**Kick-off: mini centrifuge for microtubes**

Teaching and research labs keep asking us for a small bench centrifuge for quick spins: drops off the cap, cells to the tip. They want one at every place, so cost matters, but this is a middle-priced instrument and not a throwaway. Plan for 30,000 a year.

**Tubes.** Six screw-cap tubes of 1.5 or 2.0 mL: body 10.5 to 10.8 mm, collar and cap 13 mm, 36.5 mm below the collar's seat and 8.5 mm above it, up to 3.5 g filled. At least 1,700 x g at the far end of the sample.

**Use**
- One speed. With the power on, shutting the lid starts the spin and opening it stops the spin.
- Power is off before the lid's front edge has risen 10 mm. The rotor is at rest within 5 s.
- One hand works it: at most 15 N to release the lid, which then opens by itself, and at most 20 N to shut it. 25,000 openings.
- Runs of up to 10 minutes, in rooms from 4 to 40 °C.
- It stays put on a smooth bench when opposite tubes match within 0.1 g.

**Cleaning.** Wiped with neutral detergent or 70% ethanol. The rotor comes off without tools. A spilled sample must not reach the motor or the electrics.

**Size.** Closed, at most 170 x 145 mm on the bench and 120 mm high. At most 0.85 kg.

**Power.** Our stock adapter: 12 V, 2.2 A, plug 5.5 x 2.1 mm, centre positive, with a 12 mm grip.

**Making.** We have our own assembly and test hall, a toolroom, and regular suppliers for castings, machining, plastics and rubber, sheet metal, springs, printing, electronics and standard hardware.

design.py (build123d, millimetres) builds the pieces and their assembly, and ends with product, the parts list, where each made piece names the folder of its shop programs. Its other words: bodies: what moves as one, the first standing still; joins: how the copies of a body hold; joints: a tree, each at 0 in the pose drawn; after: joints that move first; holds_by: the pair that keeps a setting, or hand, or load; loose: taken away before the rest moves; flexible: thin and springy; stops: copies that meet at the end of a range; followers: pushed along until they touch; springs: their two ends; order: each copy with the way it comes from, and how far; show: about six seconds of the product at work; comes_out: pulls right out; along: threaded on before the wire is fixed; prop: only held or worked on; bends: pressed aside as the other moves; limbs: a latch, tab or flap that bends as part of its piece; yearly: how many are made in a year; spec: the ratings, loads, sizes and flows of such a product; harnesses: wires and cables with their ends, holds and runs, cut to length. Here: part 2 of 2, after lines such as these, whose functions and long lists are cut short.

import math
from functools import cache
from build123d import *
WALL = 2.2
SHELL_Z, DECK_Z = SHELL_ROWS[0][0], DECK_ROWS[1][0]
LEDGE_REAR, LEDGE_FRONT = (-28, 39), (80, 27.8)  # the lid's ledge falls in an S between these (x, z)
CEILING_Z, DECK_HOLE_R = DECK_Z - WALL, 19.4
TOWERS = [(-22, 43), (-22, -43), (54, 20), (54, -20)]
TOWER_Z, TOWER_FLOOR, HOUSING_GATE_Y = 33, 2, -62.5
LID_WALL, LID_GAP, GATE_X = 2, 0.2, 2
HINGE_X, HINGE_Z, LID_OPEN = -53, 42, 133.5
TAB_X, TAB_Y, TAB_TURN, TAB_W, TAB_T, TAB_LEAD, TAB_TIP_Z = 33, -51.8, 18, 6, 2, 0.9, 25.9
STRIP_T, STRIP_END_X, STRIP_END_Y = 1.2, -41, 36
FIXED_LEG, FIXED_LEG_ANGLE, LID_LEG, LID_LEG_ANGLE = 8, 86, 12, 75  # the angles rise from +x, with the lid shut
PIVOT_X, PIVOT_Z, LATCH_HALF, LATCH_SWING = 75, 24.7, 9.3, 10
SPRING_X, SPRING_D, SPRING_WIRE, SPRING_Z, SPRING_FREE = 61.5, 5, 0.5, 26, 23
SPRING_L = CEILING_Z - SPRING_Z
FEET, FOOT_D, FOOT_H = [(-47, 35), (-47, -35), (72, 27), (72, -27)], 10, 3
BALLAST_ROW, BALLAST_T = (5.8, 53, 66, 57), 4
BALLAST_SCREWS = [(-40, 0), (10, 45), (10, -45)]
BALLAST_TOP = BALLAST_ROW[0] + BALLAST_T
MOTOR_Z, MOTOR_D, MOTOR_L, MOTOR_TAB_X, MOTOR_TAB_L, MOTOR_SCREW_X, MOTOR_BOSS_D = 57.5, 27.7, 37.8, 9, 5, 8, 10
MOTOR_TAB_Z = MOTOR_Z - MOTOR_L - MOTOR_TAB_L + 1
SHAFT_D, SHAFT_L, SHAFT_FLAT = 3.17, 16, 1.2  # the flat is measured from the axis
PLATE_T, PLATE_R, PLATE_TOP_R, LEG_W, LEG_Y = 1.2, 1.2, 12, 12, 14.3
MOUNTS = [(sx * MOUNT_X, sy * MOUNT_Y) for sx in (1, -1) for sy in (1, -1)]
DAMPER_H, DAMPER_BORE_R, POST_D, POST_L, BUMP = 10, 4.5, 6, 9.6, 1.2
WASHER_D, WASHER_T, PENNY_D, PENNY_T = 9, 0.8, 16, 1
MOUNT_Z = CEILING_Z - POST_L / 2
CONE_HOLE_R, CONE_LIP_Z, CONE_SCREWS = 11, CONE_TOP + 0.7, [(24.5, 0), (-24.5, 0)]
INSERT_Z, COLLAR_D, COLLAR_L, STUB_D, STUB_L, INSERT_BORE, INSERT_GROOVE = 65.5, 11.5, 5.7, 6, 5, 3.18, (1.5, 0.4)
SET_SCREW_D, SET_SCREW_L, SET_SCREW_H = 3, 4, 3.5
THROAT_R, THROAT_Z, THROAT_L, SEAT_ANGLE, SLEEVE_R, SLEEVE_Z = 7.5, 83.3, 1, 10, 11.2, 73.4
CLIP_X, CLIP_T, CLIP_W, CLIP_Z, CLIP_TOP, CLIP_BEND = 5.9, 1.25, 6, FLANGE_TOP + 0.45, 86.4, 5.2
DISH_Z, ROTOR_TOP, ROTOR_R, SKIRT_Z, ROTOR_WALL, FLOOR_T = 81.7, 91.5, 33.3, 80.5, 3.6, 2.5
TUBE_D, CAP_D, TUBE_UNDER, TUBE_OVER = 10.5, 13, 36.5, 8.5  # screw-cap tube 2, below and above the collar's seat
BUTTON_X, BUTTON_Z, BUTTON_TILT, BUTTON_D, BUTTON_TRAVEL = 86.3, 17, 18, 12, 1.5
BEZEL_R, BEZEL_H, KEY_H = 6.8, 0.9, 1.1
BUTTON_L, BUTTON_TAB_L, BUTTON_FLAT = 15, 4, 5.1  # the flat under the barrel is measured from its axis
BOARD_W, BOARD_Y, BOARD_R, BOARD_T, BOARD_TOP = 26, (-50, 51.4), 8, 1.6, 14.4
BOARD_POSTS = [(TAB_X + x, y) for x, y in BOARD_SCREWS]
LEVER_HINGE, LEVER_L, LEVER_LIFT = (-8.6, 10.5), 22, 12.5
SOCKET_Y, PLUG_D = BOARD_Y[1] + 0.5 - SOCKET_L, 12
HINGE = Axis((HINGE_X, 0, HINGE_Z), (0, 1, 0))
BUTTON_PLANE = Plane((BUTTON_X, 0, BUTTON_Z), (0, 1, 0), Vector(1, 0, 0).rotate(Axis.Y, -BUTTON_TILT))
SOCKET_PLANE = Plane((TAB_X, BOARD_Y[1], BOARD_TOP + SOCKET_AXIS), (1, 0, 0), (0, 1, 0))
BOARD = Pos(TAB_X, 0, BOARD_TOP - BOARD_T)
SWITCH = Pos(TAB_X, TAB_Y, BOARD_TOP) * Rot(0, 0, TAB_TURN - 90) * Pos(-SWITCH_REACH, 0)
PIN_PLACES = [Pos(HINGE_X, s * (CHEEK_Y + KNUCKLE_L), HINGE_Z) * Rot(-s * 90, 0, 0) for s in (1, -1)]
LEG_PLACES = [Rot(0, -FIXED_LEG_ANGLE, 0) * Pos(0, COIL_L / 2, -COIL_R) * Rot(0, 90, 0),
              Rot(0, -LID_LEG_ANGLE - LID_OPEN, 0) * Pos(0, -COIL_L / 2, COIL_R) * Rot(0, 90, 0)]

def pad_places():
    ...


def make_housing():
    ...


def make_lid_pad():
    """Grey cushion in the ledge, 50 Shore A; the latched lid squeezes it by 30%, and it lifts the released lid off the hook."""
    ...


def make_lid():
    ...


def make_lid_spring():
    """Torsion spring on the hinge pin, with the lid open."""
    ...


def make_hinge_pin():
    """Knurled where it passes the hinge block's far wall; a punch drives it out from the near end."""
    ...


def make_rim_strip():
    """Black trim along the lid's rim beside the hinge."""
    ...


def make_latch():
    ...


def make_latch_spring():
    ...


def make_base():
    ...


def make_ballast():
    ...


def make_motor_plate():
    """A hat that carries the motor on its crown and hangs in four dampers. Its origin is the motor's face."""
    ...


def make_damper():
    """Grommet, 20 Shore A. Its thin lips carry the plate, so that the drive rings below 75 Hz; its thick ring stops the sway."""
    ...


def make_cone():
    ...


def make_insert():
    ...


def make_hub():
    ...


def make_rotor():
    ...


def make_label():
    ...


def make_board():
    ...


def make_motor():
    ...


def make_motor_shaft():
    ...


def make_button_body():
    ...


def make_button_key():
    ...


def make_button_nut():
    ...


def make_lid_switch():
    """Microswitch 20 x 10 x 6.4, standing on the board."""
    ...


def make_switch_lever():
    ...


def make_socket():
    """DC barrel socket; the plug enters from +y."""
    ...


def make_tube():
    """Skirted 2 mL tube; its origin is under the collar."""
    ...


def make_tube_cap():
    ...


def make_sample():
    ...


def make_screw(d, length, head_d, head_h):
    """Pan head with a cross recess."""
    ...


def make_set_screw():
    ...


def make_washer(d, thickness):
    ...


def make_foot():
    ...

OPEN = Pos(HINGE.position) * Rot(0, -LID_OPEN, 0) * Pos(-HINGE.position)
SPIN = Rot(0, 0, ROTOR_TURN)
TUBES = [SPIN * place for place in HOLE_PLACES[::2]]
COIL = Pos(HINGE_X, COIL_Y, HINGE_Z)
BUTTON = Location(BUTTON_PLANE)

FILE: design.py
FLIP = Rot(180, 0, 0)

if __name__ == "__main__":
    strip, pad, damper, foot = make_rim_strip(), make_lid_pad(), make_damper(), make_foot()
    tube, cap, sample = make_tube(), make_tube_cap(), make_sample()
    washer, penny = make_washer(WASHER_D, WASHER_T), make_washer(PENNY_D, PENNY_T)
    screw, motor_screw = make_screw(2.9, 8, 5.5, 2.4), make_screw(2.5, 4, 5, 2.1)
    strip_place = OPEN * Pos(0, 0, LEDGE_REAR[1] + LID_GAP + STRIP_T / 2)
    washer_z = CEILING_Z - POST_L - PENNY_T
    assembly = Compound(children=[
        Location() * make_housing(),  # Housing-1
        Location() * make_base(),  # Base-1
        Pos(0, 0, BALLAST_ROW[0]) * make_ballast(),  # Ballast-1
        *[Pos(x, y, BALLAST_TOP) * washer for x, y in BALLAST_SCREWS],  # Ballast washer
        *[Pos(x, y, BALLAST_TOP + WASHER_T) * screw for x, y in BALLAST_SCREWS],  # Ballast screw
        *[Pos(x, y, TOWER_Z - TOWER_FLOOR) * FLIP * screw for x, y in TOWERS],  # Base screw
        *[Pos(x, y, FOOT_H) * foot for x, y in FEET],  # Foot
        OPEN * make_lid(),  # Lid-1
        *[strip_place * side * strip for side in (Location(), FLIP)],  # Rim strip
        COIL * make_lid_spring(),  # Lid spring-1
        PIN_PLACES[0] * Pos(0, 0, 0.2) * make_hinge_pin(),  # Hinge pin-1
        *[place * pad for place in pad_places()],  # Lid pad
        Location() * make_latch(),  # Latch-1
        Pos(SPRING_X, 0, SPRING_Z) * make_latch_spring(),  # Latch spring-1
        Pos(0, 0, DECK_Z) * make_label(),  # Label-1
        Location() * make_cone(),  # Motor cover-1
        *[Pos(x, y, CEILING_Z) * FLIP * screw for x, y in CONE_SCREWS],  # Cover screw
        Pos(0, 0, MOTOR_Z) * make_motor_plate(),  # Motor plate-1
        *[Pos(x, y, MOUNT_Z) * damper for x, y in MOUNTS],  # Damper
        *[Pos(x, y, washer_z) * penny for x, y in MOUNTS],  # Damper washer
        *[Pos(x, y, washer_z) * FLIP * screw for x, y in MOUNTS],  # Damper screw
        Pos(0, 0, MOTOR_Z) * make_motor(),  # Motor-1
        SPIN * Pos(0, 0, MOTOR_Z) * make_motor_shaft(),  # Motor shaft-1
        *[Pos(s * MOTOR_SCREW_X, 0, MOTOR_Z + PLATE_T) * motor_screw for s in (1, -1)],  # Motor screw, thread lock
        SPIN * Pos(0, 0, INSERT_Z) * make_insert(),  # Hub insert-1
        SPIN * Pos(0, SHAFT_FLAT + SET_SCREW_L, INSERT_Z + SET_SCREW_H) * Rot(-90, 0, 0) * make_set_screw(),  # Hub screw, thread lock-1
        SPIN * make_hub(),  # Hub-1
        SPIN * make_rotor(),  # Rotor-1
        *[place * tube for place in TUBES],  # Tube
        *[place * cap for place in TUBES],  # Tube cap
        *[place * sample for place in TUBES],  # Sample
        BUTTON * make_button_body(),  # Power switch-1
        BUTTON * make_button_key(),  # Power button-1
        BUTTON * Pos(0, 0, -WALL) * make_button_nut(),  # Switch nut-1
        BOARD * make_board(),  # Board-1
        *[Pos(x, y, BOARD_TOP) * screw for x, y in BOARD_POSTS],  # Board screw
        SWITCH * make_lid_switch(),  # Lid switch-1
        SWITCH * make_switch_lever(),  # Lid switch lever-1
        Pos(TAB_X, SOCKET_Y, BOARD_TOP) * make_socket(),  # DC socket-1
    ])

GREEN = "#7cbf2e plastic"
MOTOR = "brushed DC motor 385, 12 V, 8600 rpm without load, 2.7 A stalled, shaft 3.17 with flat"  # winding and shaft to order; 6600 rpm at 0.6 A
POWER_SWITCH = "short black plastic push switch M12 with flat, push-on push-off, with on-off sign, 24 V 3 A"
LID_SWITCH = "sealed subminiature changeover microswitch IP67 with long lever, 20 x 10, 5 A, PCB"
TUBE = "screw-cap microtube 2 mL, skirted, filled"
ABOVE, BELOW = [0, 0, 1], [0, 0, -1]
ROTOR_CATCH = ["clip 1", "clip 2", ["Hub-1", "Rotor-1"]]
LID_GRIP, ROTOR_GRIP = (OPEN * Pos(64.8, -35.1, 33.3)).position, (ROTOR_R, 0, SKIRT_Z + 0.5)
CAP_GRIP = (TUBES[0] * Pos(0, 0, TUBE_OVER - 2)).position
LEG_TIPS = [(COIL * place * Pos(0, 0, length)).position for place, length in zip(LEG_PLACES, (FIXED_LEG, LID_LEG))]


def copies(name, count):
    return [f"{name}-{k + 1}" for k in range(count)]


def act(name, joint, grip, at, by, curve, hold="Housing-1", source="worked"):
    return {"act": name, "joint": joint, "from": curve[0][0], "to": curve[-1][0], "grip": grip, "at": at, "hold": hold, "by": by,
            "curve": curve, "source": source}


product = {
    "name": "Mini centrifuge for microtubes",
    "yearly": 30000,
    "pieces": {
        "Housing": {"folder": "housing", "material": "ABS", "finish": GREEN},
        "Base": {"folder": "base", "material": "ABS", "finish": "black plastic"},
        "Ballast": {"folder": "ballast", "material": "mild steel S235", "finish": "zinc steel"},
        "Lid": {"folder": "lid", "material": "PC", "finish": "#8d8880 clear"},
        "Lid spring": {"folder": "lid_spring", "material": "stainless spring steel 301", "finish": "stainless steel"},
        "Hinge pin": {"folder": "hinge_pin", "material": "stainless steel 304", "finish": "stainless steel"},
        "Rim strip": {"folder": "rim_strip", "material": "rubber NBR", "finish": "black rubber"},
        "Lid pad": {"folder": "lid_pad", "material": "rubber EPDM", "finish": "#7d9090 rubber"},
        "Latch": {"folder": "latch", "material": "ABS", "finish": GREEN},
        "Latch spring": {"folder": "latch_spring", "material": "stainless steel 304", "finish": "stainless steel"},
        "Label": {"folder": "label", "material": "PET", "finish": "#8e1c24 plastic", "flexible": True},
        "Motor cover": {"folder": "motor_cover", "material": "ABS", "finish": "#262626 plastic"},
        "Motor plate": {"folder": "motor_plate", "material": "steel DC01", "finish": "zinc steel"},
        "Damper": {"folder": "damper", "material": "silicone", "finish": "black rubber"},
        "Hub insert": {"folder": "hub_insert", "material": "brass C360", "finish": "brass"},
        "Hub": {"folder": "hub", "material": "acetal (POM)", "finish": "black plastic"},
        "Rotor": {"folder": "rotor", "material": "PA6-GF30", "finish": "black plastic"},
        "Board": {"folder": "board", "material": "FR4", "finish": "green plastic"},
        "Motor": {"bought": MOTOR, "material": "steel", "finish": "zinc steel", "grams": 75,
                  "threads": [{"male": False, "d": 2.5, "pitch": 0.45, "from": [x, 0, 0], "to": [x, 0, -3]} for x in (MOTOR_SCREW_X, -MOTOR_SCREW_X)]},
        "Motor shaft": {"bought": MOTOR, "material": "steel", "finish": "steel", "grams": 1.4},
        "Power switch": {"bought": POWER_SWITCH, "material": "pa66", "finish": "black plastic", "grams": 4,
                         "threads": [{"male": True, "d": BUTTON_D, "pitch": 0.75, "from": [0, 0, 0], "to": [0, 0, -10]}]},
        "Power button": {"bought": POWER_SWITCH, "material": "pa66", "finish": "black plastic", "grams": 0.3},
        "Switch nut": {"bought": "panel nut M12x0.75", "material": "nickel brass", "finish": "nickel", "grams": 1.1,
                       "threads": [{"male": False, "d": BUTTON_D, "pitch": 0.75, "from": [0, 0, 0], "to": [0, 0, -2]}]},
        "Lid switch": {"bought": LID_SWITCH, "material": "pbt", "finish": "black plastic", "grams": 1.4},
        "Lid switch lever": {"bought": LID_SWITCH, "material": "stainless steel 301", "finish": "stainless steel", "grams": 0.2},
        "DC socket": {"bought": "DC-005 power jack 5.5 x 2.1, board mount, 24 V 2.5 A", "material": "pbt", "finish": "black plastic", "grams": 1.7},
        "Tube": {"bought": TUBE, "material": "PP medical", "finish": "clear", "grams": 1.1, "prop": True},
        "Tube cap": {"bought": TUBE, "material": "PP medical", "finish": "#d5dcd6 plastic", "grams": 0.4, "prop": True},
        "Sample": {"bought": TUBE, "material": "water", "finish": "#3fa860 plastic", "grams": 1.6, "prop": True},
        "Foot": {"bought": "FOOT 10x3"},
        "Motor screw, thread lock": {"bought": "ISO7045 M2.5x4"},
        "Hub screw, thread lock": {"bought": "ISO4026 M3x4"},
        **{name: {"bought": "TAPPING 2.9x8"} for name in ("Base screw", "Board screw", "Ballast screw", "Damper screw", "Cover screw")},
        "Ballast washer": {"bought": "large or penny washer ISO7093 M3, 9 x 0.8, zinc steel", "material": "mild steel", "finish": "zinc steel", "grams": 0.35},
        "Damper washer": {"bought": "penny washer M3, 16 x 1, zinc steel", "material": "mild steel", "finish": "zinc steel", "grams": 1.5},
    },
    "bodies": {
        "frame": ["Housing-1"],
        "lid": ["Lid-1", *copies("Rim strip", 2)],
        "latch": ["Latch-1"],
        "spindle": ["Motor shaft-1", "Hub insert-1", "Hub screw, thread lock-1", "Hub-1"],
        "rotor": ["Rotor-1"],
        **{f"tube {k}": [f"Tube-{k}", f"Tube cap-{k}", f"Sample-{k}"] for k in (1, 2, 3)},
        "button": ["Power button-1"],
        "lever": ["Lid switch lever-1"],
    },
    "joins": [
        ["Hub-1", "Hub insert-1", "overmould"], ["Hinge pin-1", "Housing-1", "press"], ["Label-1", "Housing-1", "glue"],
        ["Lid switch-1", "Board-1", "solder"], ["DC socket-1", "Board-1", "solder"],
        *[[pad, "Housing-1", "glue"] for pad in copies("Lid pad", 2)],
        *[[strip, "Lid-1", "glue"] for strip in copies("Rim strip", 2)],
        *[[foot, "Base-1", "glue"] for foot in copies("Foot", 4)],
    ],
    "joints": [
        {"name": "latch", "type": "hinge", "on": "frame", "moves": "latch", "at": [PIVOT_X, 0, PIVOT_Z], "axis": [0, 1, 0], "range": [0, LATCH_SWING]},
        {"name": "lid", "type": "hinge", "on": "frame", "moves": "lid", "at": HINGE.position, "axis": [0, 1, 0], "range": [0, LID_OPEN],
         "after": {"latch": LATCH_SWING}},  # only opening needs the latch pressed; the shutting lid tips it by itself
        {"name": "lever", "type": "hinge", "on": "frame", "moves": "lever", "at": (SWITCH * Pos(LEVER_HINGE[0], 0, LEVER_HINGE[1])).position,
         "axis": SWITCH.y_axis.direction, "range": [0, 11]},
        {"name": "button", "type": "slide", "on": "frame", "moves": "button", "at": BUTTON_PLANE.origin, "axis": -BUTTON_PLANE.z_dir, "range": [0, BUTTON_TRAVEL]},
        {"name": "spin", "type": "hinge", "on": "frame", "moves": "spindle", "at": [0, 0, MOTOR_Z], "axis": [0, 0, 1]},
        {"name": "rotor", "type": "slide", "on": "spindle", "moves": "rotor", "at": [0, 0, SLEEVE_Z], "axis": [0, 0, 1], "range": [0, 18],
         "comes_out": True, "holds_by": ["clip 1", "Rotor-1"]},
        *[{"name": f"tube {k}", "type": "slide", "on": "rotor", "moves": f"tube {k}", "at": place.position, "axis": place.z_axis.direction,
           "range": [0, 160], "loose": True} for k, place in enumerate(TUBES, 1)],
    ],
    "limbs": [{"name": f"clip {k}", "of": "Hub-1", "box": [[s * 6.8 - 2, -3.4, CLIP_Z], [s * 6.8 + 2, 3.4, CLIP_TOP + 1]],
               "at": (SPIN * Pos(s * CLIP_X, 0, CLIP_Z)).position, "axis": SPIN.y_axis.direction * -s, "range": [0, CLIP_BEND]} for k, s in ((1, 1), (2, -1))],
    "stops": [
        {"joint": "lid", "at": 0, "between": ["Lid-1", "Housing-1"]},
        {"joint": "lid", "at": LID_OPEN, "between": ["Lid-1", "Housing-1"]},  # shut, it lies between pads and hook, a few tenths above this stop
        {"joint": "rotor", "at": 0, "between": ["Rotor-1", "Hub-1"]},
        {"joint": "latch", "at": 0, "between": ["Latch-1", "Housing-1"]},
        {"joint": "latch", "at": LATCH_SWING, "between": ["Latch-1", "Housing-1"]},
    ],
    "followers": [{"joint": "lever", "between": ["Lid switch lever-1", "Lid-1"], "toward": -1},
                  {"joint": "latch", "between": ["Latch-1", "Lid-1"], "toward": -1},
                  *[{"joint": f"clip {k}", "between": [f"clip {k}", "Rotor-1"], "toward": -1} for k in (1, 2)]],
    "springs": [{"copy": "Latch spring-1", "from": ["frame", [SPRING_X, 0, SPRING_Z + SPRING_L]], "to": ["latch", [SPRING_X, 0, SPRING_Z]]},
                {"copy": "Lid spring-1", "from": ["frame", LEG_TIPS[0]], "to": ["lid", LEG_TIPS[1]]}],
    "bends": [[pad, "Lid-1"] for pad in copies("Lid pad", 2)],
    "harnesses": [
        {"name": "Motor leads", "after": "@hub",
         "ends": {"board": {"board": "Board-1", "ref": "J3"},
                  "motor": {"on": "Motor-1", "by": "solder", "at": [0, -1.4, MOTOR_TAB_Z], "out": [0, -1, 0],
                            "pins": {"1": [MOTOR_TAB_X, -1.4, MOTOR_TAB_Z], "2": [-MOTOR_TAB_X, -1.4, MOTOR_TAB_Z]}}},
         "holds": {"relief": {"by": "glue", "on": "Motor-1", "at": [10.9, -10.9, MOTOR_Z - 36], "along": [1, 1, 0]}},
         "runs": [["motor", 28, [0, -13, 15], [5, -17, 19], "relief", 115, [18, 0, 18], [16, 18, 14], [8, 32, 14], [15, 38, 18], [22, 31, 22], [24, 15, 26], [25.5, 6, 31], "board"]],
         "wires": [["MOTOR", "board.1", "motor.1", "AWG24 red", 0.6], ["GND", "board.2", "motor.2", "AWG24 black", 0.6]]},
        {"name": "Button leads", "after": "Switch nut-1",
         "ends": {"board": {"board": "Board-1", "ref": "J2"},
                  "button": {"on": "Power switch-1", "by": "solder", "at": (BUTTON * Pos(0, 1.1, 1 - BUTTON_L - BUTTON_TAB_L)).position,
                             "out": BUTTON_PLANE.y_dir, "row": [0, 1, 0], "pitch": 5}},
         "runs": [["button", 110, [63, 0, 18], [52, 4, 17], [46, 14, 18], [45, 30, 18], [42, 38, 23], [38, 31, 29], [40, 19, 31], "board"]],
         "wires": [["+12V", "board.1", "button.1", "AWG24 red", 0.6], ["ON", "board.2", "button.2", "AWG24 orange", 0.6]]},
    ],
    "order": [
        {"put": ["Housing-1"]},
        {"put": ["Power switch-1", "Power button-1"], "from": BUTTON_PLANE.z_dir, "travel": 30},
        {"put": ["Switch nut-1"], "path": [BUTTON_PLANE.z_dir * -(BUTTON_L + BUTTON_TAB_L), [0, 0, -25]]},
        {"put": ["Latch-1"], "path": [[2.5, 0, 0], [0, 0, 6.2], [25, 0, 0]]},
        {"put": ["Latch spring-1"], "path": [[-8, 0, 0], [0, 0, -40]]},
        {"put": ["Motor cover-1"], "from": ABOVE, "travel": 10},
        {"put": copies("Cover screw", 2), "from": BELOW, "travel": 50},
        {"group": "drive", "steps": [
            {"put": ["Motor plate-1"]},
            {"put": ["Motor-1", "Motor shaft-1"], "from": BELOW, "travel": 45},
            {"put": copies("Motor screw, thread lock", 2), "from": ABOVE, "travel": 15},
            {"put": copies("Damper", 4), "from": BELOW, "travel": 10}]},  # folded and buttoned into their holes
        {"put": ["@drive"], "from": BELOW, "travel": 70},
        {"put": copies("Damper washer", 4), "from": BELOW, "travel": 30},
        {"put": copies("Damper screw", 4), "from": BELOW, "travel": 45},
        {"group": "hub", "steps": [
            {"put": ["Hub insert-1"]},
            {"put": ["Hub-1"], "from": ABOVE, "travel": 10},
            {"put": ["Hub screw, thread lock-1"], "from": SPIN.y_axis.direction, "travel": 15}]},
        {"put": ["@hub"], "from": ABOVE, "travel": 15},  # slips on to the shaft's end; a key then tightens the screw on the flat, over the cover's lip
        {"group": "base", "steps": [
            {"put": ["Base-1"]},
            {"put": copies("Foot", 4), "from": BELOW, "travel": 5},
            {"put": ["Ballast-1"], "from": ABOVE, "travel": 30},
            {"put": copies("Ballast washer", 3), "from": ABOVE, "travel": 25},
            {"put": copies("Ballast screw", 3), "from": ABOVE, "travel": 30},
            {"group": "board", "steps": [
                {"put": ["Board-1"]},
                {"put": ["Lid switch-1", "Lid switch lever-1"], "from": ABOVE, "travel": 8},
                {"put": ["DC socket-1"], "from": ABOVE, "travel": 8}]},
            {"put": ["@board"], "from": ABOVE, "travel": 25},
            {"put": copies("Board screw", 2), "from": ABOVE, "travel": 30}]},
        {"put": ["@base"], "from": BELOW, "travel": 35},
        {"put": copies("Base screw", 4), "from": BELOW, "travel": 45},
        {"put": ["Label-1", *copies("Lid pad", 2)], "from": ABOVE, "travel": 15},
        {"group": "lid", "steps": [{"put": ["Lid-1"]}, {"put": copies("Rim strip", 2), "from": [1, 0, 1], "travel": 8}]},
        {"put": ["@lid"], "from": [-1, 0, 0], "travel": 15},
        {"put": ["Lid spring-1"], "from": ABOVE, "travel": 20},
        {"put": ["Hinge pin-1"], "from": [0, 1, 0], "travel": 90},
        {"put": ["Rotor-1"], "from": ABOVE, "travel": 20},
        *[{"put": [f"Tube-{k}", f"Tube cap-{k}", f"Sample-{k}"], "from": place.z_axis.direction, "travel": 45} for k, place in enumerate(TUBES, 1)],
    ],
    "spec": {
        "size": [None, 128, None], "grams": 730, "volts": 12, "watts": 7.3, "rpm": 6600, "rcf": 2000, "range_c": [4, 40],
        "mates": [["Rotor-1", "tube 1.5 hole"], ["Rotor-1", "tube 2 hole"]],
        "wetted": ["Tube-1", "Tube cap-1"], "meets": ["water", "ethanol"],
        "acts": [
            {"act": "plug in", "mate": "DC plug 5.5 x 2.1", "at": SOCKET_PLANE.origin, "hold": "Housing-1", "by": ["contact springs of the bought socket"],
             "curve": [[0, 0], [3, 3], [5, 9], [9, 6]], "source": "usual for such sockets"},
            act("press the latch", "latch", "Latch-1", (84, 0, 32.6), ["Latch spring-1", ["Latch-1", "Lid-1"]],
                [[0, 0], [0.5, 9], [4, 9.5], [4.5, 5.5], [LATCH_SWING, 6.5]]),
            act("open the lid", "lid", "Lid-1", LID_GRIP, ["Lid spring-1", "its weight"], [[LID_OPEN, -0.1], [68, -0.25], [0, -0.35]]),
            act("fit the rotor", "rotor", "Rotor-1", ROTOR_GRIP, ROTOR_CATCH, [[18, -0.2], [6.5, -0.2], [1.7, 3.8], [1.5, 1.8], [0.5, 1.8], [0.4, -6.5], [0, -3.5]]),
            act("tube into hole", "tube 1", "Tube cap-1", CAP_GRIP, ["its weight"], [[40, -0.02], [0, -0.02]]),
            act("shut the lid", "lid", "Lid-1", LID_GRIP,  # the lip rides down the hook's ramp, then the pads are squeezed until the hook drops in
                [["Latch-1", "Lid-1"], "Latch spring-1", ["Lid pad-1", "Lid-1"], ["Lid pad-2", "Lid-1"], "Lid spring-1", "spring of the bought lid switch"],
                [[0, 0.35], [68, 0.25], [128, 0.15], [131.6, 0.6], [131.65, 5.6], [132.3, 7.9], [132.4, 2], [133.3, 12], [133.35, 11.4], [LID_OPEN, 14.5]]),
            act("key press", "button", "Power button-1", (BUTTON * Pos(0, 0, KEY_H)).position, ["spring and latch of the bought switch"],
                [[0, 0], [0.2, 2], [1.2, 3.5], [BUTTON_TRAVEL, 4]], source="usual for such switches"),
            act("tube from hole", "tube 1", "Tube cap-1", CAP_GRIP, ["its weight"], [[0, 0.03], [40, 0.03]]),
            act("pull the rotor off", "rotor", "Rotor-1", ROTOR_GRIP, ROTOR_CATCH, [[0, 7.5], [0.45, 14], [0.5, 2.2], [1.5, 2.2], [1.7, 0.4], [18, 0.2]]),
        ],
    },
    "show": [
        {"move": {"lid": LID_OPEN - 4}, "seconds": 1.2},
        {"move": {"lid": LID_OPEN}, "seconds": 0.45},
        {"move": {"button": BUTTON_TRAVEL}, "seconds": 0.3},
        {"move": {"spin": 2160}, "seconds": 2.5},
        {"move": {"button": 0}, "seconds": 0.3},
        {"move": {"latch": LATCH_SWING}, "seconds": 0.3},
        {"move": {"lid": 0}, "seconds": 0.8},
        {"move": {"latch": 0}, "seconds": 0.15},
    ],
}
